Plant electricians feed machines from an overhead busway and move those feeds when the floor plan changes. They need a fusible plug-in unit: a box that plugs into a busway outlet, then switches and fuses one three-phase, four-wire branch circuit indoors.

One person fits it. It must go on in only one phase order, earth first, and must not come off while switched on. The outlet leaves keying room left of its line end and none on the right. The door stays shut while the circuit is on, except to an electrician with a tool, and the switch stays off while the door is open. Contacts must part and close quickly, however slowly the hand moves. Contacts that stick must be forced apart.

| Item | Target or limit |
|---|---|
| Volume | 2,000 a year |
| Rating | 600 V AC, 60 Hz, 60 A |
| Prospective fault current | 200 kA |
| Fuses | Class J 60 A (UL 248-8), 27 × 60.3 mm |
| Busway bars | 6.35 mm thick; four at 42 mm centres; earth on the middle line, 59 mm toward the load end |
| Bare poles at the bars | at least 25.4 mm apart in air (UL 857) |
| Busway flanges | 160 mm over their edges, 2.7 to 3.7 mm thick |
| Outlet seat | 154 × 28 mm, 7.5 mm behind the flanges' front |
| Size along × across the busway | at most 400 × 300 mm |
| Projection from the flanges, door shut | at most 230 mm |
| Mass | at most 10 kg |
| Open contact gap | at least 15 mm |
| Handle | at most 45° and 110 N |
| Door opening | at least 90° |
| Branch wiring | 14 to 2 AWG; ½, 1 and 1½ in conduit from either side |
| Padlock at OFF | 7 mm shackle |

## Design

**What the box has to survive**

Three cases set the design. The first is 60 A carried all day through spring contacts. The second is a load broken by a slow or hesitant hand. The third is a fitter working beside bars that stay live. I take the hand as 110 N at 110 mm from the handle's pivot, which is 12 Nm. The fuses clear faults; the switch breaks load current only.

**One column from bar to cable**

Each pole runs straight down the box: line terminal, switch blade, fuse, cable lug. Three poles at 40 mm pitch make a block 123 mm wide. The alternative is to put the fuses beside the switch. Two such blocks and the 55 mm of mechanism need 2 × 123 + 55 = 301 mm before any case is drawn, over the 300 mm limit. The column is about 175 mm high and leaves room below it for cable and conduit. The box is 244 wide, 160 deep and 282 mm high.

**Holding on to the busway**

A fixed lip made for a 3.7 mm flange would rattle by 1 mm on a 2.7 mm one, so four screw clamps slide in slots in two Z-shaped rails. Their toes open to 166 mm, 3 mm clear of each flange edge. At 1.5 Nm an M6 screw pulls about 1.5 / (0.2 × 0.006) = 1,250 N. The clamp's heel bears at least 8 mm behind the screw and its toe ends 23 mm in front, so the toe presses with at least 1,250 × 8 / 31 = 320 N.

A finger on the left of the upper rail enters first and fits only one way round. The earth stab stands 12 mm further out than the others, so it makes first and breaks last. When the handle goes ON, its nose pushes a sprung hook into the busway housing.

**Making the switch independent of the hand**

Blades driven directly by the handle are simpler, but a hand that stops halfway leaves an arc burning across a small gap. I use a spring that passes dead centre. The handle turns a pivot and an arm, whose pin takes a forked disc past dead centre; the disc turns 128° in all. A compression spring acts on the disc's crank pin at 28 mm radius.

The spring has 2.2 mm wire, 16.3 mm mean diameter and 13 working coils. Its rate is 81,500 × 2.2⁴ / (8 × 16.3³ × 13) = 4.24 N/mm. It is 85 mm long when free and 49 mm at dead centre, so it presses 36 × 4.24 = 153 N there.

At dead centre the spring has no lever, so it could not move blades gripped by their jaws. The crank pin therefore runs free in a curved slot of the rotor's crank. It picks up the rotor 20° past dead centre when opening and 12° past when closing. By the opening pick-up the spring has released 4.24 × (36² − 33.7²) / 2 = 0.34 J, before friction.

The wide fork lets the disc run about 50° ahead of the hand. One prong has a bent tip. If the blades stick, the drive pin bears on this tip and turns the disc to about 94° by handle OFF. Pick-up is at 80°, so the rotor is forced round by about 14°.

**Current, arc and insulation**

Stab jaws, switch jaws and fuse clips are beryllium copper, because they must be spring and conductor at once. Blades and straps are plain copper. The fuse strap has (16 − 4.2) × 2 = 23.6 mm² beside a hole, or 2.5 A/mm².

The blades are moulded into a BMC rotor. Each tip leaves its jaw inside a chute of four steel plates held by laminate cheeks. A cover separates the poles and vents them through its roof, away from the door. The bases are flame-retardant glass-filled PBT.

**Interlocks that follow the blades**

A handle on the door would need a shaft that uncouples at every fuse change, and could not reach the busway hook. The handle therefore sits on the top wall.

A pin on the rotor's crank stands in front of the door catch's tooth at ON. It moves with the blades, not the handle, so stuck blades keep the door shut. A slotted screw lifts the catch for an electrician who must look inside. With the door open, a sprung slide moves 14.5 mm forward and its narrow keyhole traps two flats on the pivot. At OFF a padlock ties an upright tab behind the pivot to a fixed bracket.

**Making 2,000 a year**

- **Case, end walls and pan:** 1.5 mm sheet, turret-punched and folded, with drawn collars for the threads. The door is laser-cut. This volume does not need press tools for large panels.
- **Levers, rails and brackets:** laser-cut, bent where needed, then zinc plated. Those with brazed pins or welded pieces are plated afterwards.
- **Blades, straps, jaws, clips and clamp plates:** blanked, since each product uses several; the fuse straps alone come to 12,000 a year.
- **Pivot, bush, round rods and axle:** turned.
- **Bases and cover:** injection moulded, with drafted walls. The rotor is compression moulded round its blades.

Fuses, hinges, screws, clinch hardware, plain pins and E-clips are bought.

**Order of assembly**

1. Braze the pins into their levers. Fit the stabs and insulator to the back of the case, then the earth stab.
2. Build the bases, contacts and snap mechanism on the pan, and screw the pan in.
3. Connect the leads, fit the neutral block, stand the chutes in their pockets and close the arc cover.
4. Build the handle, interlock, latch and upper rail on the top wall. Lower it and slide it forward, so that the drive pin enters the fork.
5. Add the bottom wall, lower rail, clamps and fuses. Hang the door with the switch OFF.

**Check against the brief**

- **Volume:** the processes above are chosen for 2,000 a year; that they keep up isn't shown until their machine hours are worked out.
- **Rating, 60 A at 600 V:** to be tested. Loss is estimated at 30 W.
- **Fault current:** the fuses are rated 200 kA; the complete unit is to be tested.
- **Fuses, bars and outlet seat:** met by the clips, stabs and insulator. The clips are set for 27 × 60.3 mm fuses; the stabs stand at 42 mm centres, with earth 59 mm toward the load end; the 154 × 28 mm shroud reaches 24 − 1.5 − 15 = 7.5 mm behind the flanges' front.
- **Poles in air:** to be tested. Spread by centred bars, each jaw's 6 mm tips reach about 7.4 mm from its centre, which leaves 27.2 mm and allows a sideways error of 0.9 mm at each of two neighbours. Tips of 7 mm would leave 25.9 mm, and an error of 0.25 mm at each would use up that margin.
- **Flanges:** width met; the clamps open to 166 mm for flanges of 160 mm. On the thickest flange the heel bears further back and the toe presses harder, so the clamp's strength there is to be tested.
- **Size:** met, within 400 × 300 mm. Finger to lower clamps is 359.5 mm, and the clamps fully open span 268 mm.
- **Projection:** met, 203.5 mm to the latch's tip against 230 mm.
- **Mass:** met, about 8.8 kg of the 10 kg allowed.
- **Fitting by one person:** not shown; whether the finger carries the unit while the clamps are tightened has to be tried on a busway.
- **Contact gap:** met, over 18 mm where 15 mm is asked.
- **Handle:** throw met, 30° plus 2° to the stop, under the 45° limit. Effort is estimated at 95 N, to be tested.
- **Door:** met; it swings to 180°, and 90° is enough.
- **Wiring:** met. Lug bores are 9.5 mm, a stranded 2 AWG conductor about 7.4 mm, and each side has knockouts for all three conduits.
- **Padlock:** met, 8.5 mm holes for the 7 mm shackle.
- **Quick switching:** missed with dirty contacts. With clean ones it isn't shown, as friction comes off the 0.3 Nm to spare at pick-up; it has to be worked out with the later pick-up, then tested.
- **One phase order, earth first, no removal when ON, door interlocks, forced opening:** provided; to be tested on first units.

**Weak spots, accepted or to be changed**

- The line jaws and terminals stay live with the door open; only their cells under the arc cover guard them. Whether a test finger can touch them, fuses in or out, stays open; any gap that lets it through must be closed before release.
- At opening pick-up the spring gives 1.8 Nm before friction, against an estimated 1.5 Nm in the jaws. Dirty contacts will use up that margin, and the blades then part only as fast as the hand moves. The pick-up must come later, where the spring has more lever; the angle, the fork and the handle's throw have to be worked out together, so that stuck blades are still forced out, a hand that stops halfway still leaves a wide gap and a closing hand still takes the disc past dead centre.
- The stab jaws stand 2.5 mm apart at rest, so that their short tips keep an 8.2 mm mouth to find the bar. The bar then spreads each side by 1.9 mm; at 1.5 mm apart it would be 2.4 mm. That costs a fifth of the grip, and the 60 A and fault current tests have to show that the rest is enough.
- The open door hangs without a stop. Unlatched, it drops, so it needs a stay that still lets it open to 90°; the model has none yet.
- Longer fuse classes would take the wiring room, so the unit is for Class J only.

The model that follows still has the early pick-up. It holds up release, as it can leave an arc burning.

design.py (build123d, millimetres) builds the pieces and their assembly, and ends with product, the parts list, where each made piece names the folder of its shop programs. Its other words: bodies: what moves as one, the first standing still; joins: how the copies of a body hold; joints: a tree, each at 0 in the pose drawn; after: joints that move first; stops: copies that meet at the end of a range; loops: pins that close a linkage; followers: pushed along until they touch; springs: their two ends; order: each copy with the way it comes from, and how far; show: about six seconds of the product at work; stands: false if it is held, hung or bolted down; mounted: what a wall, door or bench holds; along: threaded on before the wire is fixed; pushed: stays until it is moved on; part_of: the larger machine; seat: steadied by a rider; yearly: how many are made in a year; spec: the ratings, loads, sizes and flows of such a product; tools: tool points with their payload; harnesses: wires and cables with their ends, holds and runs, cut to length. Part 1 of 3:

FILE: design.py
from math import asin, atan2, cos, degrees, hypot, radians, sin, tan

from build123d import *


# Stock
SHEET, STRIP, PLATE, HEAVY, BAR = 1.5, 2, 2.5, 3, 4
M4_CLEAR, M5_CLEAR, M6_CLEAR, RIVET_HOLE = 4.5, 5.5, 6.6, 4.2
COLLAR, CLINCH_HOLE = 1.5, {5: 6.4, 6: 8.7}  # height of the tapped collars in sheet, and holes for clinch nuts

# Box: x from its middle, y from its front edge, z from its underside
WIDTH, DEPTH, HEIGHT = 244, 160, 282
FLANGE, LIP = 17, 12  # the body's flanges and the end walls' lips
CEILING, BACK = HEIGHT - SHEET, DEPTH - SHEET
WALL_SCREWS = [(x, y) for x in (-111, 111) for y in (34, 126)]
BOTTOM_SCREWS = WALL_SCREWS + [(x, 13) for x, _ in WALL_SCREWS[::2]]  # two more beside the hinges
KNOCKOUTS = [(121, 50.4, 34.5), (60, 34.5, 22.2)]  # y, ring and centre: NEMA conduit 1 1/2, 1 and 1/2 in
KNOCKOUT_Z, KNOCKOUT_STEP, RING_SCORE = 44, 1.2, (1.5, 1.1)  # the ring keeps a stronger web than its centre, so the centre leaves first

# Butt hinge, as sold
BUTT_HINGE_L = 40  # length along the pin
BUTT_HINGE_W = 40  # width, open flat
BUTT_HINGE_T = 1.1  # leaf thickness
BUTT_HINGE_K = 4.6  # knuckle diameter
BUTT_HINGE_PIN = 2.4  # pin diameter
BUTT_HINGE_N = 3  # knuckles
BUTT_HINGE_HOLE = 3.3  # screw hole
BUTT_HINGE_SINK = 5.5  # countersink diameter, 90 degrees
BUTT_HINGE_HX = [11.3, 11.3]  # each hole of a leaf: from the pin's axis
BUTT_HINGE_HY = [-12, 12]  # each hole of a leaf: along the pin, from the middle

# Door
DOOR_GAP, RIM_GAP, DOOR_RIM, DOOR_SKIRT = 0.5, 1.2, 10, 8
DOOR_IN, DOOR_OUT = -DOOR_GAP, -DOOR_GAP - SHEET
LATCH_NOTCH = (-13, 16.5, 272.5)  # from x, to x, from z
WINDOW, WINDOW_AT, WINDOW_SCREWS = (35, 68.5), (-80.5, 113.5), [(0, -49), (0, 49)]
NAMEPLATE, NAMEPLATE_AT = (73, 50, 0.8), (-62, 32.5)
NAMEPLATE_RIVETS = [(x, z) for x in (-32, 32) for z in (-20.5, 20.5)]
KNUCKLE, HINGE_X, DOOR_SWING = BUTT_HINGE_K / 2, (-62, 62), 180
HINGE_Y, HINGE_Z = DOOR_IN + KNUCKLE, -DOOR_SKIRT
HINGE_HOLES = [(-12, 15), (12, 15)]
DOOR_EARTH, WALL_EARTH = (76.5, 55.5), (-20, 30)  # studs of the door's earth lead
HINGE_SCREWS = [(x + dx, HINGE_Y + dy) for x in HINGE_X for dx, dy in HINGE_HOLES]
DEFEAT_AT, DEFEAT_D, DEFEAT_FLATS, DEFEAT_SLOT = (28, 250), 9.7, 7, (1.5, 1.4)
POSTS, POST_D, POST_L = [(-20.5, 14), (53.5, 14), (53.5, -17)], 4.2, 8  # from the defeat screw
CATCH_Y, CATCH_X, CATCH_TAIL, CATCH_EYE = DOOR_OUT + POST_L - 0.2, 72.5, -15, -18.8
DEFEAT_HEAD, DEFEAT_SEAT, DEFEAT_COLLAR, DEFEAT_TAIL = SHEET + 0.2, CATCH_Y - PLATE - DOOR_OUT, 14, 5
CATCH_SWING = degrees(atan2(POSTS[1][1], POSTS[1][0]) - asin(POST_D / 2 / hypot(*POSTS[1])))

# Latch and interlock slide, under the top wall
SPACER, WASHER = (8, 4.1, 2.6), (16, 4.3, 1.6)  # outside, bore, length
LATCH_AT, LATCH_BACK, LATCH_NECK, LATCH_BARB, LATCH_SWING = (12, 29), -19, 0, 8, 9
LATCH_EYE, LATCH_SPRING = (4.2, -12), 38
HOOK_HOLE, IN_HOLE, ON_STUD = 2.5, 0.4, 2.5  # a spring's hook stands this far off the middle of its hole or stud
SLIDE_GUIDES, SLIDE_TRAVEL, TONGUE, SLIDE_EAR = (-45, 47), 14.5, 16, (-39, 38)  # from the pivot
SLIDE_W, DOOR_PLAY, SLIDE_SPRING = 66, 2.5, 48  # the slide follows the latched door this far and leaves the handle free

# Handle: u along the pointer and v across it, from the pivot; z from the top wall
PIVOT = (-33, 63)
ON, OFF, OVER = 15, -15, 17  # the snap disc holds it at ON, a little short of its stop
PIVOT_D, PIVOT_NECK, PIVOT_FLATS, PIVOT_SCREWS = 38, 30, 31, [(-10, 0), (10, 0)]
PIVOT_TOP, PIVOT_SHOULDER, PIVOT_FOOT, ARM_SCREWS = 1, -1.7, -5.7, [(0, -10), (0, 10)]
NOSE, NOSE_R, HANDLE_TOP = (57, 56), 4, 23
SHACKLE, SHACKLE_Z, PADLOCK_RIVETS = 8.5, 19.5, [(-58, 0), (-47, 0)]
ARM_L, ARM_W, PIN_D, PIN_RISE = 119, 18, 8, 38
ARM_EAR, RETURN_SPRING, STOP_U, STOP_W = (0, -24), 66, 95, 25

# Rails and clamps; UL 857 leaves their sizes to each busway maker: y from the back, z from the end wall
RAIL_L, RAIL_FOOT, RAIL_H, RAIL_SEAT = 240, 28, 25, 15
RAIL_SCREWS = [(x, -19) for x in (-79, -68.5, 68.5, 79)]
CARRIER_SCREWS = [*RAIL_SCREWS[:2], (33, -19)]
SLOT_FROM, SLOT_TO, SLOT_Z = 63, 106, 13
BUS_FLANGE = 3.2  # the busway's flange lies on the rail's edge, under the clamps' toes
CLAMP_TAIL, CLAMP_TOE, CLAMP_H, HEEL = 28, 23, 33, RAIL_SEAT + BUS_FLANGE
HEEL_TAIL, HEEL_NOSE = -24, 10  # from the screw
HEEL_FULCRUM, HEEL_RELIEF = -8, 1
CLAMPS_SET = [96, 88, 105, 105]  # where each stands in its slot
LIFT = SLOT_Z + CLAMP_H / 2  # the box above the floor
PILLARS, PILLAR_D, PILLAR_L = [(-81, 8.5), (-58, 8.5)], 7.1, 8
SLEEVE = (13, 7.2, PILLAR_L - STRIP + 0.2)  # the finger is screwed down on sleeves round the standoffs
FINGER_Z = RAIL_H + SLEEVE[2]
ROD_Y, LOWER_ROD_Z, UPPER_ROD_Z, ROD_X = -11, 20.5, 32, 50
ROD_D, ROD_NECK, ROD_THREAD, LOWER_ROD_L = 8, 6, 10, 103
HOOK_TOP, HOOK_FRONT, HOOK_RETURN, HOOK_SPRING = 43, -42, 14, 31
CLIP_SEAT, CLIP_GROOVE, CLIP_END = 4, 0.75, 2  # DIN 6799

# Pan and snap mechanism
PAN_Y, PAN_W, PAN_LEGS, PAN_FACE = 120, 224, (82, 210), (154, 234)
PAN_SCREWS = [(x, z) for x in (-101, 101) for z in (100, 200)]
ROTOR_Y, ROTOR_Z, ROTOR_SWING = 78, 198, 48
BREAK_RUN, MAKE_RUN = 20, 12  # the disc flies this far past dead centre before it takes the rotor along
PAST_CENTRE = ROTOR_SWING + MAKE_RUN  # of the disc at ON
DISC_SWING = PAST_CENTRE + BREAK_RUN + ROTOR_SWING
FORK_FRONT, FORK_TIP, FORK_REAR = 19, 42, 82.5  # the gap lets the disc run ahead of the hand; the bent tip forces stuck blades out
FRAME_X, FRAME_SCREWS = 85, [(100, 108), (100, 170)]
DISC_X = FRAME_X + PLATE + 1
CRANK_R, ABUTMENT, CATCH_PIN, SLOT_PLAY = 28, 104, (48, -88), 1.6
DISC_HUB = (16, 10, 17)  # outside, bore, length: it reaches past the spring's line
BUSH_FLANGE, BUSH_BORE, BUSH_FIT, BUSH_SEAT, BUSH_L = 18, 6.1, DISC_HUB[1] - 0.15, DISC_HUB[2] + 0.3, DISC_HUB[2] + 1.15
SPIGOT, AXLE_COLLAR, AXLE_L = (6, 7), (16, 1.5), 32  # the disc's axle also carries the rotor's end
PIN_HEAD, PIN_COLLAR, PIN_END, PIN_THREAD, ROD_SHOULDER, SEAT_RING = 12, 5.5, 6, 12, 22, (20, 13, 2)
PIN_GROOVE = PIN_COLLAR + SEAT_RING[0] + 1
STRUT_X = FRAME_X + PLATE + (PIN_COLLAR + PIN_GROOVE) / 2
EARTH_AT, PAN_EARTH, PEG_D, PEG_H = (-90, 136), (-80, 100), 4, 0.9

# Switch and fuse bases: y up from the rotor, z forward from the pan
PITCH, FLOOR, SEAT, RIB, BARRIER, ROOT, PILOT = 40, 3, 12, 2, 3.2, 0.6, 3.4
POLES = [-PITCH, 0, PITCH]
BARRIERS = [(k - 1.5) * PITCH for k in range(4)]
BASE_W = 3 * PITCH + BARRIER
AXIS = PAN_Y - ROTOR_Y
ROTOR_D, ROTOR_FLATS, HUB_D = 14, 12, 20
CRANK_X, CRANK_SCREWS = FRAME_X - 2 - BAR, [(0, -14.5), (0, 14.5)]
CRANK_STEP, CRANK_GROOVE = (STRUT_X - CRANK_X + side * (PLATE / 2 + 0.2) for side in (-1, 1))
THRUST, THRUST_D, END_BORE = BARRIERS[3] - BARRIER / 2 + 0.1, 22, (SPIGOT[0] + 0.3, SPIGOT[1] + 1)
BLADE_W, BLADE_TIP, BLADE_TAIL = 12, 47, 26
BLADE_EDGE, BLADE_LAND, BLADE_BEVEL = [(30, -3), (BLADE_TIP, -8)], 1.4, 15  # the tip leaves the jaw last, and draws the arc inside the chute
JAW_T, JAW_W, JAW_L, JAW_LEAN, JAW_FLARE = 1.2, 16.4, 12, 15, 30
LINE_JAW, LINE_SCREW, TERMINAL, TERMINAL_Z = BLADE_TIP - JAW_L / 2, 26, 52, 24
STRAP_W, STRAP_HOLES = 16, (0, 17, 33)
FUSE_D, FUSE_L, FERRULE = 27, 60.3, 15.9  # UL 248-8 Class J, 60 A
CLIP_T, CLIP_L, CLIP_FOOT, CLIP_RISE, CLIP_WRAP, CLIP_GRIP = 0.8, 16, 6, 63, 25, 0.4
FUSE_Z = CLIP_T / 2 + ((FUSE_D + CLIP_T) / 2 - CLIP_FOOT * sin(radians(CLIP_RISE))) / cos(radians(CLIP_RISE))
LOAD_JAW = JAW_L / 2 - BLADE_TAIL
LINE_CLIP = LOAD_JAW - STRAP_HOLES[1]
LOAD_CLIP = LINE_CLIP - FUSE_L + FERRULE
EAR_X, LINE_EAR, COVER_EAR = 69, -42, 28
BASE_SCREWS = [(x, ROTOR_Z + y) for y in (LINE_EAR, LOAD_CLIP) for x in (-EAR_X, EAR_X)]
COVER_SCREWS = [(x, ROTOR_Z + COVER_EAR) for x in (-EAR_X, EAR_X)]
BASE_TOP, COVER_IN, COVER_WALL, LEAD_NOTCH = 63, 84, 2.5, 11.5
ROOF, CHUTE_FOOT, VENTS = BASE_TOP + 0.4, 14, [x + dx for x in POLES for dx in (-6.5, 0, 6.5)]
CHUTE_W, CHUTE_FROM, CHUTE_TO, ARC_PLATES, TAB_Y, TAB_W, TAB_SLOT = 22, 33, 59, (53, 59, 65, 71), 47, 8, (9.3, 1.6)
LUG, LUG_BORE, LUG_BORE_Z = (16, 14, 26), 9.5, 12  # UL 486, 14 to 2 AWG
EARTH_PEGS = [(EARTH_AT[0] + hand * (LUG[0] + PEG_D + 0.4) / 2, EARTH_AT[1] + z) for hand in (-1, 1) for z in (-4.5, 4.5)]

# Stabs, for bars of 1/4 in and 1 in apart in air (UL 857), and neutral
STAB_PITCH, STAB_Z, EARTH_STAB_Z, STAB_L, STAB_GAP = 42, 125, 66, 18, 2.5
STAB_LIP = 6  # the flared tips keep that spacing when the bars spread them
STABS = [(k - 1.5) * STAB_PITCH for k in range(4)]
SHROUD, INSULATOR_FLOOR, INSULATOR_SCREWS = (154, 28, 24), (-46, 64), [(x, y) for x in (-78, 78) for y in (-39, 57)]
LINK_SCREWS, LINK_RING = (-18, 18), 35
NEUTRAL_AT, NEUTRAL_FLOOR, NEUTRAL_SCREWS, NEUTRAL_LUG = (21, 223), (-8, 44, -84, 34), [(0, -26), (0, 26)], (26, -52)


def turned(point, angle, about=(0, 0)):
    c, s = cos(radians(angle)), sin(radians(angle))
    return about[0] + point[0] * c - point[1] * s, about[1] + point[0] * s + point[1] * c


def dial(radius, angle, *corner):
    """A place beside the rotor's axis; the angle runs from upright toward the back."""
    return *turned((0, radius), -angle), *corner


CRANK_ON = 180 + PAST_CENTRE
CRANK_PIN, CRANK_PIN_OFF = dial(CRANK_R, CRANK_ON), dial(CRANK_R, CRANK_ON - DISC_SWING)
ROD_SPAN, ROD_SPAN_OFF = (hypot(x, y + ABUTMENT) for x, y in (CRANK_PIN, CRANK_PIN_OFF))
ROD_LEAN, ROD_LEAN_OFF = (degrees(atan2(-x, y + ABUTMENT)) for x, y in (CRANK_PIN, CRANK_PIN_OFF))
MAIN_SPRING = ROD_SPAN - ROD_SHOULDER - PIN_END / 2 - SEAT_RING[2]
HOOK_X = turned(NOSE, ON, PIVOT)[0] - NOSE_R
HOOK_PRESS = turned(NOSE, OVER, PIVOT)[0] - NOSE_R - HOOK_X
UPPER_ROD_STEP, UPPER_ROD_GROOVE = ROD_X - HOOK_X - HOOK_RETURN, ROD_X - HOOK_X + PLATE + HOOK_SPRING
SLIDE_STUDS = [(PIVOT[0], PIVOT[1] + y) for y in SLIDE_GUIDES]
PULLS = [(turned((LATCH_EYE[0] + IN_HOLE, LATCH_EYE[1]), 0, LATCH_AT), 0, LATCH_SPRING),  # each spring's moving end, way and length
         (turned((SLIDE_EAR[0], SLIDE_EAR[1] + ON_STUD), 0, PIVOT), -90, SLIDE_SPRING),
         (turned(ARM_EAR, ON, PIVOT), 180 + ON, RETURN_SPRING)]
ANCHORS = [turned((length - ON_STUD, 0), way, end) for end, way, length in PULLS]

SUBTRACT = Mode.SUBTRACT
STANDING = (Align.CENTER, Align.CENTER, Align.MIN)
HANGING = (Align.CENTER, Align.CENTER, Align.MAX)


class Outline(BaseSketchObject):
    """A polygon; a third number rounds that corner."""

    def __init__(self, *corners, mode=Mode.ADD):
        face = Polygon(*[c[:2] for c in corners], align=None, mode=Mode.PRIVATE).face()
        for x, y, radius in [c for c in corners if len(c) == 3]:
            face = face.fillet_2d(radius, [face.vertices().sort_by_distance((x, y, 0))[0]])
        super().__init__(face, mode=mode)


def bent(t, *path, r=None):
    """The section of a sheet bent along this middle line, with the inner radius r, or a corner's own."""
    points = [Vector(p[:2]) for p in path]
    ways = [(b - a).normalized() for a, b in zip(points, points[1:])]
    left, right = [], []
    for corner, point, before, after in zip(path, points, ways[:1] + ways, ways + ways[-1:]):
        mitre = (before + after).rotate(Axis.Z, 90) * t / 2 / (1 + before.dot(after))
        turn, inner = before.cross(after).Z, corner[2] if len(corner) == 3 else r or t
        for side, edge in ((1, left), (-1, right)):
            x, y, _ = point + mitre * side
            edge.append((x, y) if before == after else (x, y, inner if turn * side > 0 else inner + t))
    Outline(*right, *left[::-1])


def both_sides(*half):
    return [(-x, *rest) for x, *rest in half[::-1]] + list(half)


def span(x0, x1, y0, y1, mode=Mode.ADD):
    with Locations(((x0 + x1) / 2, (y0 + y1) / 2)):
        Rectangle(abs(x1 - x0), abs(y1 - y0), mode=mode)


def circles(d, *places, mode=SUBTRACT):
    with Locations(*places):
        Circle(d / 2, mode=mode)


def at_x(x):
    return Plane.YZ.offset(x)


def at_y(y):
    return Plane.XZ.offset(-y)  # faces the front


def at_z(z):
    return Plane.XY.offset(z)


def rounds(plane, d, length, *places, taper=0, mode=Mode.ADD):
    with BuildSketch(plane) as sketch:
        circles(d, *places or [(0, 0)], mode=Mode.ADD)
    extrude(sketch.sketch, length, taper=taper, mode=mode)


def holes(plane, d, depth, *places):
    rounds(plane, d, depth, *places, mode=SUBTRACT)


def block(plane, x0, x1, y0, y1, height, taper=0, mode=Mode.ADD):
    with BuildSketch(plane) as sketch:
        span(x0, x1, y0, y1)
    extrude(sketch.sketch, height, taper=taper, mode=mode)


def collars(plane, thread, way, *places):
    """Tapped collars, drawn from the sheet's far face."""
    rounds(plane, thread + SHEET, way * (SHEET + COLLAR), *places)
    holes(plane, thread, way * (SHEET + COLLAR), *places)


def shifted(places, by):
    return [turned(place, 0, by) for place in places]


# Enclosure

def make_body():
    side, low, high = (WIDTH - SHEET) / 2, 1.5 * SHEET, HEIGHT - 1.5 * SHEET
    with BuildPart() as body:
        with BuildSketch(at_z(3 * SHEET)):
            bent(SHEET, *both_sides((side, DEPTH - SHEET / 2), (side, SHEET)))
        extrude(amount=HEIGHT - 6 * SHEET)
        for hand in (-1, 1):
            edge = hand * (WIDTH / 2 - FLANGE)
            with BuildSketch(at_y(DEPTH - 3 * SHEET)):
                bent(SHEET, (edge, low), (hand * side, low), (hand * side, high), (edge, high))
            extrude(amount=DEPTH - 6 * SHEET)
            for y, ring, centre in KNOCKOUTS:
                face = at_x(hand * WIDTH / 2)
                rounds(face.offset(-hand * SHEET), centre, -hand * KNOCKOUT_STEP, (y, KNOCKOUT_Z))
                holes(face, centre, -hand * KNOCKOUT_STEP, (y, KNOCKOUT_Z))
                with BuildSketch(face):  # the ring is scored, not sheared
                    circles(ring, (y, KNOCKOUT_Z), mode=Mode.ADD)
                    circles(ring - 2 * RING_SCORE[0], (y, KNOCKOUT_Z))
                extrude(amount=-hand * RING_SCORE[1], mode=SUBTRACT)
        collars(at_z(SHEET), 5, 1, *BOTTOM_SCREWS)
        collars(at_z(CEILING), 5, -1, *WALL_SCREWS)
        holes(at_x(-WIDTH / 2), M5_CLEAR, SHEET, *shifted(NEUTRAL_SCREWS, NEUTRAL_AT))
        with BuildSketch(at_y(DEPTH)):  # stab windows and fixings
            with Locations((0, STAB_Z)):
                Rectangle(SHROUD[0] + 1, SHROUD[1] + 1)
                circles(M4_CLEAR, *INSULATOR_SCREWS, mode=Mode.ADD)
            with Locations((0, EARTH_STAB_Z)):
                Rectangle(STAB_L + 0.5, STAB_L + 0.5)  # keys the earth stab
                circles(4, *[(x, 0) for x in LINK_SCREWS], mode=Mode.ADD)
                circles(10, (-LINK_RING, 0), mode=Mode.ADD)
            circles(M5_CLEAR, *PAN_SCREWS, mode=Mode.ADD)
        extrude(amount=SHEET, mode=SUBTRACT)
    return body.part


def make_top_wall():
    front, rear = DOOR_IN + SHEET / 2, DEPTH + SHEET / 2
    swing = radians(LATCH_SWING)
    latch_stop = LATCH_AT[0] + LATCH_BACK / cos(swing) - (LATCH_AT[1] - DOOR_IN) * tan(swing)
    with BuildPart() as wall:
        with BuildSketch(Plane.YZ):
            bent(SHEET, (front, -LIP), (front, -SHEET / 2), (rear, -SHEET / 2), (rear, -LIP))
        extrude(amount=WIDTH / 2 - 2 * SHEET, both=True)
        block(at_y(DOOR_IN), latch_stop, LATCH_AT[0] + LATCH_NECK, -LIP, -4.2, -SHEET, mode=SUBTRACT)
        block(at_y(DOOR_IN), PIVOT[0] - TONGUE / 2 - 0.3, PIVOT[0] + TONGUE / 2 + 0.3, -LIP, 0, -3 * SHEET, mode=SUBTRACT)
        for hand in (-1, 1):  # the front lip passes between the body's flanges
            block(at_y(DOOR_IN), hand * (WIDTH / 2 - FLANGE - 3), hand * WIDTH / 2, -LIP, 0, -3 * SHEET, mode=SUBTRACT)
        holes(Plane.XY, PIVOT_NECK + 0.4, -SHEET, PIVOT)
        holes(Plane.XY, 4, -SHEET, LATCH_AT, *SLIDE_STUDS, *ANCHORS)
        holes(Plane.XY, M5_CLEAR, -SHEET, *WALL_SCREWS)
        holes(Plane.XY, RIVET_HOLE, -SHEET, *[turned(p, OFF, PIVOT) for p in PADLOCK_RIVETS])
        collars(Plane.XY, 5, -1, *shifted(CARRIER_SCREWS + RAIL_SCREWS[2:], (0, DEPTH)))
    return wall.part


def make_bottom_wall():
    front, rear = 1.5 * SHEET, DEPTH + SHEET / 2
    with BuildPart() as wall:
        with BuildSketch(Plane.YZ):
            bent(SHEET, (front, LIP), (front, SHEET / 2), (rear, SHEET / 2), (rear, LIP))
        extrude(amount=WIDTH / 2 - 2 * SHEET, both=True)
        for x in HINGE_X:
            block(Plane.XY, x - BUTT_HINGE_L / 2 - 1, x + BUTT_HINGE_L / 2 + 1, 0, HINGE_Y + KNUCKLE + 2 * SHEET + 0.5, LIP, mode=SUBTRACT)
        holes(Plane.XY, 4, SHEET, WALL_EARTH)
        collars(Plane.XY, 5, 1, *shifted(RAIL_SCREWS, (0, DEPTH)))
        collars(Plane.XY, 4, 1, *HINGE_SCREWS)
        holes(Plane.XY, M5_CLEAR, SHEET, *BOTTOM_SCREWS)
    return wall.part


def make_door():
    side, top, face = WIDTH / 2 + RIM_GAP, HEIGHT + RIM_GAP, DOOR_IN - SHEET / 2
    with BuildPart() as door:
        with BuildSketch(at_z(-DOOR_SKIRT)):
            bent(SHEET, *both_sides((side + SHEET / 2, face), (side + SHEET / 2, DOOR_RIM)))
        extrude(amount=DOOR_SKIRT + top - SHEET)
        fillet(door.edges().filter_by(Axis.X).group_by(Axis.Y)[-1].group_by(Axis.Z)[0], DOOR_SKIRT)
        with BuildSketch(Plane.YZ):
            bent(SHEET, (face, top - LIP), (face, top + SHEET / 2), (DOOR_RIM, top + SHEET / 2))
        extrude(amount=side - SHEET, both=True)
        block(at_z(top), 0.4 - side, side - 0.4, DOOR_IN + SHEET, DOOR_RIM, SHEET)  # the rims close the corners
        for x in (-side - SHEET, side):
            block(at_x(x), DOOR_IN + SHEET, DOOR_RIM, top - LIP, top + SHEET, SHEET)
        block(at_y(DOOR_OUT), *LATCH_NOTCH, top + SHEET, -2 * SHEET - 0.5, mode=SUBTRACT)
        with BuildSketch(at_y(DOOR_IN)):
            with Locations(WINDOW_AT):
                Rectangle(*WINDOW)
                circles(M4_CLEAR, *WINDOW_SCREWS, mode=Mode.ADD)
            with Locations(DEFEAT_AT):
                Circle(DEFEAT_D / 2 + 0.2)
                circles(POST_D, *POSTS, mode=Mode.ADD)
            circles(2.6, *shifted(NAMEPLATE_RIVETS, NAMEPLATE_AT), mode=Mode.ADD)
            circles(4, DOOR_EARTH, mode=Mode.ADD)
        extrude(amount=SHEET, mode=SUBTRACT)
    return door.part


def make_hinge_foot():
    upright, level = KNUCKLE + SHEET / 2, -HINGE_Z - SHEET / 2
    with BuildPart() as foot:  # about the hinge's pin
        with BuildSketch(Plane.YZ):
            bent(SHEET, (upright, BUTT_HINGE_W / 2), (upright, level), (24, level))
        extrude(amount=BUTT_HINGE_L / 2, both=True)
        holes(at_z(-HINGE_Z), M4_CLEAR, -SHEET, *HINGE_HOLES)
    return foot.part


def make_window_plate():
    with BuildPart() as plate:
        with BuildSketch():
            RectangleRounded(WINDOW[0] + 12, 2 * WINDOW_SCREWS[1][1] + 16, 3)
            circles(3.2, *WINDOW_SCREWS)
        extrude(amount=SHEET)
    return plate.part


def make_nameplate():
    with BuildPart() as plate:
        with BuildSketch():
            RectangleRounded(*NAMEPLATE[:2], 1)
            circles(2.6, *NAMEPLATE_RIVETS)
        extrude(amount=NAMEPLATE[2])
    return plate.part


def make_pan():
    side, deep = (PAN_W - SHEET) / 2, BACK - PAN_Y
    with BuildPart() as pan:
        with BuildSketch(at_z(PAN_LEGS[0])):
            bent(SHEET, *both_sides((side, SHEET / 2), (side, deep - SHEET / 2), (PAN_W / 2 - FLANGE, deep - SHEET / 2)))
        extrude(amount=PAN_LEGS[1] - PAN_LEGS[0])
        block(at_y(SHEET), -PAN_FACE[0] / 2, PAN_FACE[0] / 2, PAN_LEGS[0], PAN_FACE[1], SHEET)
        block(at_y(SHEET), PAN_FACE[0] / 2, DISC_X + 2 * BAR, ROTOR_Z - 8, PAN_FACE[1], SHEET, mode=SUBTRACT)  # room for the fork
        collars(at_y(deep), 5, 1, *PAN_SCREWS)
        collars(Plane.XZ, 5, -1, *FRAME_SCREWS, *COVER_SCREWS)
        collars(Plane.XZ, 4, -1, *BASE_SCREWS)
        holes(at_y(SHEET), M4_CLEAR, SHEET, EARTH_AT)
        holes(at_y(SHEET), 4, SHEET, PAN_EARTH)
        rounds(Plane.XZ, PEG_D, PEG_H, *EARTH_PEGS)  # half-sheared pegs keep the earth lug from turning
        holes(at_y(SHEET), PEG_D, PEG_H, *EARTH_PEGS)
    return pan.part


# Door latch and interlocks

def make_latch():
    with BuildPart() as latch:
        with BuildSketch():
            Outline((LATCH_BACK, 8.5, 1.5), (LATCH_BACK, -32, 8), (-11.5, -57.5, 7), (-0.5, -57.5, 7), (LATCH_BARB, -33.5, 1), (LATCH_BARB, -32),
                    (LATCH_NECK, -32), (LATCH_NECK, -17.5, 1.5), (LATCH_BARB, -17.5, 2), (LATCH_BARB, 8.5, 1.5))
            circles(10.9, (-6, -44.5))
            circles(SPACER[0] + 0.2, (0, 0))
            circles(HOOK_HOLE, LATCH_EYE)
        extrude(amount=PLATE)
    return latch.part


def make_spacer():
    return make_ring(*SPACER)


def make_interlock_slide():
    tip, tail, side, (ear_x, ear_y) = DOOR_IN - PIVOT[1], SLIDE_GUIDES[1] + SLIDE_TRAVEL + 10, SLIDE_W / 2, SLIDE_EAR
    with BuildPart() as slide:
        with BuildSketch():
            Outline((-TONGUE / 2, tip, 2), (TONGUE / 2, tip, 2), (TONGUE / 2, -32, 3), (side, -15, 5), (side, ear_y + 6, 5), (12, tail, 5), (-12, tail, 5),
                    (ear_x - 6, ear_y + 4, 3), (ear_x - 6, ear_y - 6, 3), (-side, ear_y - 6, 2), (-side, -15, 5), (-TONGUE / 2, -32, 3))
            with Locations((0, DOOR_PLAY / 2)):
                SlotCenterToCenter(DOOR_PLAY, PIVOT_D + 0.6, rotation=90, mode=SUBTRACT)
            span(-PIVOT_FLATS / 2 - 0.4, PIVOT_FLATS / 2 + 0.4, 0, PIVOT_D / 2 + SLIDE_TRAVEL + 0.5, SUBTRACT)
            with Locations(*[(0, y + SLIDE_TRAVEL / 2) for y in SLIDE_GUIDES]):
                SlotOverall(SLIDE_TRAVEL + SPACER[0] + 0.3, SPACER[0] + 0.3, rotation=90, mode=SUBTRACT)
            circles(4, SLIDE_EAR)
        extrude(amount=STRIP)
    return slide.part


def make_door_catch():
    rest, middle = POSTS[2][1] + POST_D / 2, CATCH_Y - PLATE / 2
    pin_y, pin_z = turned(dial(*CATCH_PIN), 0, (ROTOR_Y, ROTOR_Z - DEFEAT_AT[1]))
    tooth, under = pin_y + PIN_D / 2 + DOOR_PLAY, pin_z + PIN_D / 2 + 1.5
    top, tail, root, flange = under + 12, POSTS[0][0], 12, 18
    with BuildPart() as catch:
        with BuildSketch(at_y(CATCH_Y)):
            Outline((-9, 9, 5), (-9, -6, 3), (tail + 6, CATCH_TAIL, 2), (tail - 4, CATCH_TAIL, 1), (tail - 4, -23, 2), (-10, -23, 3), (2, rest, 5),
                    (58, rest, 4), (58, under, 1.5), (66, under), (66, 0), (22, 0, 5), (8, 9, 5))
            Rectangle(DEFEAT_FLATS + 0.1, DEFEAT_D + 0.1, mode=SUBTRACT)
            circles(HOOK_HOLE, (tail, CATCH_EYE))
        extrude(amount=PLATE)
        with BuildSketch(at_z(under)):  # the bend runs up the whole leg, which takes a pull on the door as an angle
            bent(PLATE, (62, middle), (CATCH_X - PLATE / 2, middle), (CATCH_X - PLATE / 2, root))
        extrude(amount=-under)
        with BuildSketch(at_x(CATCH_X - PLATE)):  # the tooth stays behind the rotor's pin until the blades are well clear
            Outline((root, under), (tooth, under, 1), (tooth, pin_z - 8, 10), (tooth + 2, pin_z - 16, 1), (tooth + 5, pin_z - 16, 2),
                    (tooth + 28, under + 2, 2), (tooth + 28, top, 3), (flange, top, 3), (flange, 0, 3), (root, 0))
        extrude(amount=PLATE)
    return catch.part


def make_defeat_screw():
    """Along z from its slotted face: journal, collar, flats for the catch, journal."""
    with BuildPart() as screw:
        Cylinder(DEFEAT_D / 2, DEFEAT_SEAT + PLATE, align=STANDING)
        rounds(at_z(DEFEAT_HEAD), DEFEAT_COLLAR, DEFEAT_SEAT - DEFEAT_HEAD)
        rounds(at_z(DEFEAT_SEAT + PLATE), DEFEAT_TAIL, PLATE)
        for hand in (-1, 1):
            block(at_z(DEFEAT_SEAT), hand * DEFEAT_FLATS / 2, hand * DEFEAT_D, -DEFEAT_D, DEFEAT_D, PLATE, mode=SUBTRACT)
        Box(DEFEAT_SLOT[0], DEFEAT_D + 1, DEFEAT_SLOT[1], align=STANDING, mode=SUBTRACT)
    return screw.part


def make_catch_keeper():
    (left, top), (right, _), (_, low) = POSTS
    with BuildPart() as keeper:
        with BuildSketch():
            Outline((left - 5, top + 4.5, 3), (left - 5, top - 5, 3), (-6, -9, 5), (right - 6, low - 5, 5), (right + 5, low - 5, 3), (right + 5, top + 4.5, 3))
            circles(3.4, *POSTS)
            circles(DEFEAT_TAIL + 0.3, (0, 0))
        extrude(amount=STRIP)
    return keeper.part


# Operator

def make_handle():
    level, web = PIVOT_TOP + PLATE, 15
    with BuildPart() as handle:
        with BuildSketch(at_z(level)):
            Outline((-27, -28, 24), (82, -33, 1.5), (85, -12, 2), (104, -12, 5), (120, 0, 2), (104, 9, 5), (93, 9), (93, 5), (58, 5), (58, 13, 1), (5, 28, 20), (-27, 28, 20))
            circles(5.3, *PIVOT_SCREWS)
        extrude(amount=PLATE)
        with BuildSketch(at_x(61)):
            bent(PLATE, (0, level + PLATE / 2), (web, level + PLATE / 2), (web, HANDLE_TOP - PLATE / 2), (25, HANDLE_TOP - PLATE / 2))
        extrude(amount=32)
        with BuildSketch(at_z(HANDLE_TOP - PLATE)):  # the nose pushes the busway hook in
            Outline((61, 25), (93, 25), (93, 37, 8), (76, 53, 10), turned((NOSE_R, 0), 70, NOSE), turned((NOSE_R, 0), 230, NOSE), (61, 47.5, 3))
            circles(2 * NOSE_R, NOSE, mode=Mode.ADD)
        extrude(amount=PLATE)
    return handle.part


def make_lockout_plate():
    level, upright = PIVOT_TOP + PLATE / 2, -33 + PLATE / 2
    with BuildPart() as plate:
        with BuildSketch(at_y(9)):
            bent(PLATE, (upright, 27), (upright, level), (-20, level))
        extrude(amount=29)
        fillet(plate.edges().filter_by(Axis.X).group_by(Axis.Z)[-1], 2)
        with BuildSketch(at_z(PIVOT_TOP)):
            Outline((-26, -20), (-16, -29, 10), (9, -29, 1), (20, -12, 5), (20, 21, 12), (-16, 21, 8), (-26, 9))
        extrude(amount=PLATE)
        holes(at_z(PIVOT_TOP), 5.3, PLATE, *PIVOT_SCREWS)
        holes(at_x(upright - PLATE / 2), SHACKLE, PLATE, (0, SHACKLE_Z))
    return plate.part


def make_padlock_bracket():
    upright = -36.5
    with BuildPart() as bracket:
        with BuildSketch(Plane.XZ):
            bent(PLATE, (-64, PLATE / 2), (upright, PLATE / 2), (upright, 28))
        extrude(amount=7.5, both=True)
        fillet(bracket.edges().filter_by(Axis.X).group_by(Axis.Z)[-1], 4)
        holes(Plane.XY, RIVET_HOLE, PLATE, *PADLOCK_RIVETS)
        holes(at_x(upright - PLATE / 2), SHACKLE, PLATE, (0, SHACKLE_Z))
    return bracket.part


def make_pivot():
    with BuildPart() as pivot:
        with BuildSketch(at_z(PIVOT_FOOT)):
            Circle(PIVOT_D / 2)
            Rectangle(PIVOT_FLATS, PIVOT_D + 1, mode=Mode.INTERSECT)  # in line with the slide at OFF
        extrude(amount=PIVOT_SHOULDER - PIVOT_FOOT)
        rounds(at_z(PIVOT_SHOULDER), PIVOT_NECK, PIVOT_TOP - PIVOT_SHOULDER)
        holes(at_z(PIVOT_FOOT), 5, PIVOT_TOP - PIVOT_FOOT, *[turned(p, OFF) for p in PIVOT_SCREWS + ARM_SCREWS])  # M5
    return pivot.part


def make_drive_arm():
    level, pin, (ear_u, ear_v) = PIVOT_FOOT - BAR / 2, ROTOR_Z + PIN_RISE - HEIGHT, ARM_EAR
    with BuildPart() as arm:
        with BuildSketch(Plane.XZ):
            bent(BAR, (0, level), (ARM_L - BAR / 2, level), (ARM_L - BAR / 2, pin - ARM_W / 2))
        extrude(amount=ARM_W / 2, both=True)
        fillet(arm.edges().filter_by(Axis.X).group_by(Axis.Z)[0], 6)
        with BuildSketch(at_z(PIVOT_FOOT - BAR)):
            Outline((45, ARM_W / 2), (12, 22, 10), (-20, 22, 14), (-20, -16, 10), (ear_u - 4.5, -16, 2), (ear_u - 4.5, ear_v - 5.5, 3), (ear_u + 7, ear_v - 5.5, 3), (12, -16, 6), (45, -ARM_W / 2))
        extrude(amount=BAR)
        with Locations(*[Pos(*p, PIVOT_FOOT - BAR) * Rot(180, 0, 0) for p in ARM_SCREWS]):
            CounterSinkHole(M5_CLEAR / 2, 5.6, BAR, 90)
        holes(at_z(PIVOT_FOOT), 3.2, -BAR, ARM_EAR)
        holes(at_x(ARM_L), PIN_D, -BAR, (0, pin))
    return arm.part


def make_handle_stop():
    with BuildPart() as stop:  # about the drive arm's middle line
        with BuildSketch(Plane.YZ):
            bent(STRIP, (-ARM_W / 2, -STRIP / 2), ((ARM_W + STRIP) / 2, -STRIP / 2), ((ARM_W + STRIP) / 2, -10))
        extrude(amount=STOP_W / 2, both=True)
    return stop.part


# Mounting

def make_rail():
    with BuildPart() as rail:
        with BuildSketch(Plane.YZ):
            bent(STRIP, (-RAIL_FOOT, STRIP / 2), (-STRIP / 2, STRIP / 2), (-STRIP / 2, RAIL_H - STRIP / 2), (RAIL_SEAT, RAIL_H - STRIP / 2))
        extrude(amount=RAIL_L / 2, both=True)
        with BuildSketch(Plane.XZ):
            with Locations(*both_sides(((SLOT_FROM + SLOT_TO) / 2, SLOT_Z))):
                SlotOverall(SLOT_TO - SLOT_FROM + 6, M6_CLEAR)
        extrude(amount=STRIP, mode=SUBTRACT)
        holes(Plane.XY, M5_CLEAR, STRIP, *RAIL_SCREWS, CARRIER_SCREWS[2])
        holes(at_z(RAIL_H), PILLAR_D, -STRIP, *PILLARS)
    return rail.part


def make_clamp_plate():
    with BuildPart() as plate:
        with BuildSketch():
            with Locations(((CLAMP_TOE - CLAMP_TAIL) / 2, 0)):
                RectangleRounded(CLAMP_TOE + CLAMP_TAIL, CLAMP_H, 2)
            circles(CLINCH_HOLE[6], (0, 0))
        extrude(amount=HEAVY)
    return plate.part


def make_clamp_heel():
    side = 8 - SHEET / 2
    with BuildPart() as heel:
        with BuildSketch(at_x(HEEL_TAIL)):
            bent(SHEET, *both_sides((side, SHEET / 2), (side, HEEL)))
        extrude(amount=HEEL_NOSE - HEEL_TAIL)
        with BuildSketch(Plane.XZ):  # the legs bear only behind the screw, so that it draws the toe onto the flange
            Outline((HEEL_FULCRUM, HEEL), (HEEL_NOSE, HEEL - HEEL_RELIEF), (HEEL_NOSE, HEEL))
        extrude(amount=side + SHEET, both=True, mode=SUBTRACT)
        holes(Plane.XY, M6_CLEAR, SHEET)
    return heel.part


def make_aligning_finger():
    level, left, right, front, tip = FINGER_Z + HEAVY / 2, -94, -49, -30, 85
    with BuildPart() as finger:
        with BuildSketch(at_y(tip)):
            bent(HEAVY, (left, 48), (left, level), (-80, level))
        extrude(amount=tip - front)
        fillet(finger.edges().filter_by(Axis.X).group_by(Axis.Z)[-1], 1.5)
        with BuildSketch(at_y(-3.5)):
            bent(HEAVY, (-80, level), (right, level), (right, 12))
        extrude(amount=-3.5 - front)
        with BuildSketch(at_z(FINGER_Z)):
            Outline((-85, -10), (-57, -10), (-57, 0, 1), (-45, 0, 2), (-41, 32, 8), (-60, 48, 6), (-56, 76, 6), (-37, 86, 2), (-38, 94, 3), (-52, 98, 6), (-85, tip))
        extrude(amount=HEAVY)
        holes(at_x(right - HEAVY / 2), ROD_D + 0.3, HEAVY, (ROD_Y, LOWER_ROD_Z))
        with Locations(*[(x, y, FINGER_Z + HEAVY) for x, y in PILLARS]):
            CounterSinkHole(M4_CLEAR / 2, 4.5, HEAVY, 90)
    return finger.part


def make_finger_sleeve():
    return make_ring(*SLEEVE)


def make_rod_carrier():
    level, upright, front, top = STRIP + PLATE / 2, ROD_X + PLATE / 2, -RAIL_FOOT, 43
    with BuildPart() as carrier:
        with BuildSketch(at_y(-4.5)):
            bent(PLATE, (0, level), (upright, level), (upright, top))
        extrude(amount=-4.5 - front - 3 * PLATE)
        block(at_z(STRIP), -88, ROD_X - 6, front, -4.5, PLATE)
        block(at_x(ROD_X), ROD_Y, 12, RAIL_H + 1.5, top, PLATE)
        with BuildSketch(at_z(12)):
            bent(PLATE, (upright, ROD_Y), (upright, front + PLATE / 2), (ROD_X + 16, front + PLATE / 2))
        extrude(amount=top - 12)
        holes(at_z(STRIP), M5_CLEAR, PLATE, *CARRIER_SCREWS)
        holes(at_x(ROD_X), 5.2, PLATE, (ROD_Y, LOWER_ROD_Z), (ROD_Y, UPPER_ROD_Z))
    return carrier.part


def make_lower_rod():
    with BuildPart() as rod:
        Cylinder(ROD_D / 2, LOWER_ROD_L, align=HANGING)
        Cylinder(2.5, ROD_THREAD, align=STANDING)  # M5
        chamfer([rod.edges().sort_by(Axis.Z)[k] for k in (0, -1)], 0.5)
    return rod.part


def make_upper_rod():
    with BuildPart() as rod:
        Cylinder(ROD_D / 2, UPPER_ROD_STEP, align=HANGING)  # its step stops the hook
        Cylinder(ROD_NECK / 2, UPPER_ROD_GROOVE, align=HANGING)
        rounds(at_z(-UPPER_ROD_GROOVE), CLIP_SEAT, -CLIP_GROOVE)
        rounds(at_z(-UPPER_ROD_GROOVE - CLIP_GROOVE), ROD_NECK, -CLIP_END)
        Cylinder(2.5, ROD_THREAD, align=STANDING)  # M5
        chamfer([rod.edges().sort_by(Axis.Z)[k] for k in (0, -1)], 0.5)
    return rod.part


def make_busway_hook():
    level, barb = HOOK_TOP - PLATE / 2, RAIL_SEAT + BUS_FLANGE + 1
    with BuildPart() as hook:
        with BuildSketch(at_y(-3.5)):
            bent(PLATE, (-PLATE / 2, 12), (-PLATE / 2, level), (-14, level))
        extrude(amount=-3.5 - HOOK_FRONT)
        with BuildSketch(at_z(HOOK_TOP - PLATE)):
            Outline((-14, -3.5), (-6.5, -3.5), (-6.5, -1), (3, -1, 1), (8.5, 14, 8), (9, 47, 5), (-5, 40, 2), (-9.5, barb, 0.5), (0.5, barb, 1), (0.5, 12, 2), (-14, 2, 2))
        extrude(amount=PLATE)
        with BuildSketch(Plane.YZ):  # a knock on the hook goes through this heel into the rail
            Outline((ROD_Y, RAIL_H + 0.6), (10, RAIL_H + 0.6), (10, 29.5), (2, 32.5), (ROD_Y, 32.5))
        extrude(amount=-PLATE)
        holes(Plane.YZ, ROD_D + 0.3, -PLATE, (ROD_Y, LOWER_ROD_Z))
        holes(Plane.YZ, ROD_NECK + 0.3, -PLATE, (ROD_Y, UPPER_ROD_Z))
    return hook.part


def make_hook_guide():
    lap, leg, front = -PLATE - STRIP / 2, -25, -24
    with BuildPart() as guide:
        with BuildSketch(at_z(11.5)):
            bent(STRIP, (lap, HOOK_FRONT), (lap, front), (leg, front), (leg, -3.5))
        extrude(amount=HOOK_TOP - PLATE - 0.3 - 11.5)
        block(at_z(HOOK_TOP - 2 * PLATE), -10, 0, HOOK_FRONT, 0, 2 * PLATE, mode=SUBTRACT)
        holes(at_x(-PLATE), 6.5, -STRIP, (-35.5, 21), (-35.5, 32.5))  # for plug welds
        holes(at_x(leg - STRIP / 2), ROD_D + 0.3, STRIP, (ROD_Y, LOWER_ROD_Z))
        holes(at_x(leg - STRIP / 2), 10, STRIP, (ROD_Y, UPPER_ROD_Z))
    return guide.part


# Snap mechanism, about the rotor's axis: x to the back, y up

def pin_slot(radius, start, swing):
    """A curved slot whose ends stop a pin."""
    short = degrees((SLOT_PLAY - 0.05) / 2 / radius)
    SlotArc(Edge.make_three_point_arc(*[dial(radius, start - a) for a in (short, swing / 2, swing - short)]), PIN_D + SLOT_PLAY, mode=SUBTRACT)


def clip_end(groove):
    """A pin's journal, with the groove for its E-clip."""
    rounds(Plane.XY, PIN_END, groove)
    rounds(at_z(groove), CLIP_SEAT, CLIP_GROOVE)
    rounds(at_z(groove + CLIP_GROOVE), PIN_END, CLIP_END)


def make_mechanism_frame():
    low, top, foot = -116, -8, AXIS - PLATE / 2
    with BuildPart() as frame:
        with BuildSketch(at_y(top)):
            bent(PLATE, (30, PLATE / 2), (foot, PLATE / 2), (foot, 24))
        extrude(amount=top - low)
        with BuildSketch():
            Outline((36, low), (36, top), (30, 5, 8), (10, 13, 8), (-61, 13, 8), (-61, -25, 20), (-32, -54, 20), (-12, low, 6))
            pin_slot(CRANK_R, CRANK_ON, DISC_SWING)
            pin_slot(CATCH_PIN[0], CATCH_PIN[1] + 1, ROTOR_SWING + 2)
            circles(6.1, (0, 0), (0, -ABUTMENT))
        extrude(amount=PLATE)
        holes(at_x(AXIS), M5_CLEAR, -PLATE, *shifted([(z, x) for x, z in FRAME_SCREWS], (-ROTOR_Z, -FRAME_X)))
    return frame.part


def make_snap_disc():
    with BuildPart() as disc:
        with BuildSketch():
            Outline(dial(57, FORK_REAR + 9, 2), dial(57, FORK_REAR, 2), dial(31, FORK_REAR, 4), dial(31, FORK_FRONT, 4), dial(44.5, FORK_FRONT, 4),
                    dial(67, FORK_TIP, 1), dial(68, FORK_TIP - 9, 3), dial(50, FORK_FRONT - 15, 10), dial(20, -65, 10),
                    dial(39, CRANK_ON + 14, 7), dial(39, CRANK_ON - 14, 7), dial(18, 160, 10))
            circles(DISC_HUB[0], (0, 0))
            circles(PIN_D, CRANK_PIN)
        extrude(amount=BAR)
    return disc.part


def make_disc_hub():
    return make_ring(*DISC_HUB)


def make_disc_axle():
    with BuildPart() as axle:
        Cylinder(3, AXLE_L, align=STANDING)  # M6
        Cylinder(AXLE_COLLAR[0] / 2, AXLE_COLLAR[1], align=HANGING)
        Cylinder(SPIGOT[0] / 2, AXLE_COLLAR[1] + SPIGOT[1], align=HANGING)
        chamfer([axle.edges().sort_by(Axis.Z)[k] for k in (0, -1)], 0.5)
    return axle.part


def make_crank_pin():
    with BuildPart() as pin:
        Cylinder(PIN_D / 2, CRANK_STEP, align=STANDING)
        clip_end(CRANK_GROOVE)
        chamfer(pin.edges().sort_by(Axis.Z)[-1], 0.5)
    return pin.part


def make_disc_bush():
    with BuildPart() as bush:
        Cylinder(BUSH_FLANGE / 2, BUSH_L - BUSH_SEAT, align=STANDING)
        Cylinder(BUSH_FIT / 2, BUSH_L, align=STANDING)
        Hole(BUSH_BORE / 2)
    return bush.part


def make_abutment_pin():
    with BuildPart() as pin:
        Cylinder(3, PIN_THREAD, align=HANGING)  # M6
        Cylinder(PIN_HEAD / 2, PIN_COLLAR, align=STANDING)
        clip_end(PIN_GROOVE)
        chamfer([pin.edges().sort_by(Axis.Z)[k] for k in (0, -1)], 0.5)
    return pin.part


def make_spring_rod():
    """Its eye turns on the crank pin, and its slot slides over the abutment pin."""
    with BuildPart() as rod:
        with BuildSketch():
            Outline(*both_sides((7, -7.5, 5), (10, ROD_SHOULDER), (6.1, ROD_SHOULDER), (6.1, ROD_SPAN_OFF + 9, 2)))
            with Locations((0, (ROD_SPAN_OFF + ABUTMENT - CRANK_R) / 2)):
                SlotCenterToCenter(ROD_SPAN_OFF - ABUTMENT + CRANK_R + 3, PIN_END + 0.4, rotation=90, mode=SUBTRACT)
            circles(PIN_END + 0.25, (0, 0))
        extrude(amount=PLATE)
    return rod.part


def make_rotor_crank():
    free, (reach, catch) = DISC_SWING - ROTOR_SWING, CATCH_PIN
    middle = CRANK_ON - free / 2
    with BuildPart() as crank:
        with BuildSketch():
            Outline(dial(reach + 10, catch + 9, 7), dial(reach + 10, catch - 9, 7), dial(42, middle + 14, 30), dial(42, middle - 27, 30), dial(41, middle - 60, 8),
                    dial(26, 25, 8))
            pin_slot(CRANK_R, CRANK_ON, free)
            circles(PIN_D, dial(*CATCH_PIN))
            circles(4, *CRANK_SCREWS)  # M4
        extrude(amount=BAR)
        with BuildSketch():
            Circle(HUB_D / 2 + 0.1)
            Rectangle(ROTOR_FLATS + 0.2, 2 * HUB_D, mode=Mode.INTERSECT)
        extrude(amount=BAR, mode=SUBTRACT)
    return crank.part


# Current path

def make_blade(bevelled=True):
    waist, tip = map(Vector, BLADE_EDGE)
    rise = (HEAVY - BLADE_LAND) / 2
    with BuildPart() as blade:
        with BuildSketch():
            Outline((-BLADE_TAIL, -BLADE_W / 2, 3), (12, -BLADE_W / 2, 6), (*BLADE_EDGE[0], 3), (*BLADE_EDGE[1], 1.5), (BLADE_TIP, BLADE_W / 2, 1.5),
                    (-6, BLADE_W / 2, 1.5), (-8, 20, 3), (-20, 18, 6), (-BLADE_TAIL, BLADE_W / 2, 6))  # the lobe stays in the hinge jaw all the way
            circles(3, (0, 0))  # keys it in the rotor
        extrude(amount=HEAVY / 2, both=True)
        if bevelled:
            with BuildSketch(Plane(waist, (0, 0, -1), tip - waist)):
                for side in (-1, 1):
                    Outline(*[(side * BLADE_LAND / 2, 0), (side * BLADE_LAND / 2, -1), (side * HEAVY / 2, -1), (side * HEAVY / 2, rise / tan(radians(BLADE_BEVEL)))][::side])
            extrude(amount=(tip - waist).length, mode=SUBTRACT)
    return blade.part


def make_rotor(finished=True):
    shaft = (-BASE_W / 2, BASE_W / 2 + CRANK_X, 0, ROTOR_D)
    hubs = [(x - 6, 12, ROTOR_D, HUB_D) for x in POLES] + [(CRANK_X - BAR, 2 * BAR, 0, HUB_D)]
    flanges = [(x, 4, ROTOR_D, THRUST_D) for x in (-THRUST, THRUST - 4)]
    with BuildPart() as rotor:
        with BuildSketch():
            for x, long, inner, outer in [shaft, *hubs, *flanges]:
                draft = (outer - inner) / 2 * tan(radians(2.5))
                Outline((x, inner / 2), (x + long, inner / 2), (x + long - draft, outer / 2), (x + draft, outer / 2))
        revolve(axis=Axis.X)
        for hand in (-1, 1):
            block(at_x(CRANK_X), -ROTOR_D, ROTOR_D, hand * ROTOR_FLATS / 2, hand * ROTOR_D, BAR, mode=SUBTRACT)
            block(Plane.XY, CRANK_X - BAR, CRANK_X, -20.5, 20.5, hand * 11, 0.5)  # the crank is screwed to this flange
        if finished:
            holes(at_x(CRANK_X), M4_CLEAR, -BAR, *[place[::-1] for place in CRANK_SCREWS])
            holes(at_x(CRANK_X + BAR), END_BORE[0], -END_BORE[1])
            add([at_x(x) * make_blade() for x in POLES], mode=SUBTRACT)
    return rotor.part


def jaw(gap, throat, lip, length):
    side, r, lean, flare = (JAW_W - JAW_T) / 2, 2.5 * JAW_T, radians(JAW_LEAN), radians(JAW_FLARE)
    x = (gap + JAW_T) / 2 + r - r * cos((flare - lean) / 2) / cos((flare + lean) / 2)
    knee, tip = (side, throat - (side - x) / tan(lean)), turned((0, lip), -JAW_FLARE, (x, throat))
    with BuildPart() as spring:
        with BuildSketch(Plane.XZ):
            bent(JAW_T, *both_sides((side, JAW_T / 2), knee, (x, throat), tip), r=2 * JAW_T)
        extrude(amount=length / 2, both=True)
        holes(Plane.XY, RIVET_HOLE, JAW_T)
    return spring.part


def make_switch_jaw():
    return jaw(HEAVY, AXIS - SEAT - STRIP + 1.5, 4.5, JAW_L)


def make_stab_jaw():
    return jaw(STAB_GAP, 48, STAB_LIP, STAB_L)


def make_fuse_clip():
    r, arc, centre = (FUSE_D + CLIP_T) / 2, 90 - CLIP_RISE + CLIP_WRAP, (-CLIP_GRIP, FUSE_Z)
    belly = turned((r / cos(radians(arc / 2)), 0), CLIP_WRAP - arc / 2, centre)
    mouth = turned((r, 2.3), CLIP_WRAP, centre)
    with BuildPart() as clip:
        with BuildSketch(Plane.XZ):
            bent(CLIP_T, *both_sides((CLIP_FOOT - CLIP_GRIP, CLIP_T / 2), (*belly, FUSE_D / 2), mouth, turned((0, 4), -JAW_FLARE, mouth)), r=2 * CLIP_T)
        extrude(amount=CLIP_L / 2, both=True)
        holes(Plane.XY, RIVET_HOLE, CLIP_T)
    return clip.part


def make_line_strap():
    with BuildPart() as strap:
        with BuildSketch(Plane.YZ):
            bent(STRIP, (LINE_SCREW - 7, SEAT + STRIP / 2), (TERMINAL - STRIP / 2, SEAT + STRIP / 2), (TERMINAL - STRIP / 2, TERMINAL_Z + 8))
        extrude(amount=STRAP_W / 2, both=True)
        holes(at_z(SEAT), RIVET_HOLE, STRIP, (0, LINE_SCREW), (0, LINE_JAW))
        holes(at_y(TERMINAL), CLINCH_HOLE[5], STRIP, (0, TERMINAL_Z))
    return strap.part


def flat_strap(start, end):
    Outline(*both_sides((STRAP_W / 2, start, 1.5), (STRAP_W / 2, end, 1.5)))


def make_fuse_strap():
    with BuildPart() as strap:
        with BuildSketch():
            flat_strap(-CLIP_L / 2, STRAP_HOLES[2] + 6)
            circles(RIVET_HOLE, *[(0, y) for y in STRAP_HOLES])
        extrude(amount=STRIP)
    return strap.part


def make_terminal_link():
    with BuildPart() as link:
        with BuildSketch():
            flat_strap(LINK_SCREWS[0] - 6, LINK_RING + 8)
            circles(RIVET_HOLE, (0, 0), *[(0, y) for y in LINK_SCREWS])
            circles(CLINCH_HOLE[5], (0, LINK_RING))
        extrude(amount=STRIP)
    return link.part

def make_lug():
    with BuildPart() as lug:
        Box(*LUG, align=STANDING)
        holes(at_y(LUG[1] / 2), LUG_BORE, LUG[1], (0, LUG_BORE_Z))
        holes(Plane.XY, 4, LUG_BORE_Z)
        holes(at_z(LUG_BORE_Z), 8, LUG[2])
    return lug.part


def make_arc_plate(staked=True):
    side, head = CHUTE_W / 2, CHUTE_W / 2 + SHEET
    with BuildPart() as plate:
        with BuildSketch():
            Outline((0, BLADE_TIP + 5.5, 1), *both_sides((side, 58, 1), (side, 36, 1), (3.5, 36, 1), (3.5, BLADE_TIP + 1.5, 1)))
            with Locations(*both_sides((side, TAB_Y))):
                Rectangle(2 * SHEET + (2 if staked else 2.7), TAB_W)
            if staked:
                with Locations(*both_sides((head + 0.5, TAB_Y))):
                    Rectangle(1, 1.35 * TAB_W)
        extrude(amount=SHEET)
    return plate.part


def make_chute_cheek():
    with BuildPart() as cheek:
        with BuildSketch():
            span(CHUTE_FROM, CHUTE_TO, CHUTE_FOOT, COVER_IN - 0.2)
            with Locations(*[(TAB_Y, z + SHEET / 2) for z in ARC_PLATES]):
                SlotOverall(*TAB_SLOT, mode=SUBTRACT)
        extrude(amount=SHEET)
    return cheek.part


# Mouldings

def wall(x0, x1, y0, y1, top, draft=1):
    block(at_z(FLOOR), x0, x1, y0, y1, top - FLOOR, draft)


def round_roots(moulding):
    floors = moulding.faces().filter_by(Plane.XY).filter_by_position(Axis.Z, FLOOR - 0.1, FLOOR + 0.1)
    uprights = {edge for face in moulding.faces() if face.center().Z > FLOOR + 1 for edge in face.edges()}
    fillet([edge for edge in floors.edges() if edge in uprights], ROOT)


def strap_seat(x, start, end, screw, ribs):
    """Two ribs that key a strap and what stands on it, the ribs under it and its screw boss."""
    inner = JAW_W / 2 + 0.2
    for hand in (-1, 1):
        wall(x + hand * inner, x + hand * (inner + RIB), start, end, SEAT + 6)
    for y in ribs:
        wall(x - inner - 1, x + inner + 1, y - RIB / 2, y + RIB / 2, SEAT)
    rounds(at_z(FLOOR), 9, SEAT - FLOOR, (x, screw), taper=1)
    rounds(at_z(SEAT), PILOT, FLOOR - SEAT, (x, screw), taper=0.5, mode=SUBTRACT)


def buttresses(y, inner, top):
    """A rib from each barrier toward each pole."""
    for x in POLES:
        for hand in (-1, 1):
            wall(x + hand * inner, x + hand * PITCH / 2, y, y + RIB, top, 0.5)
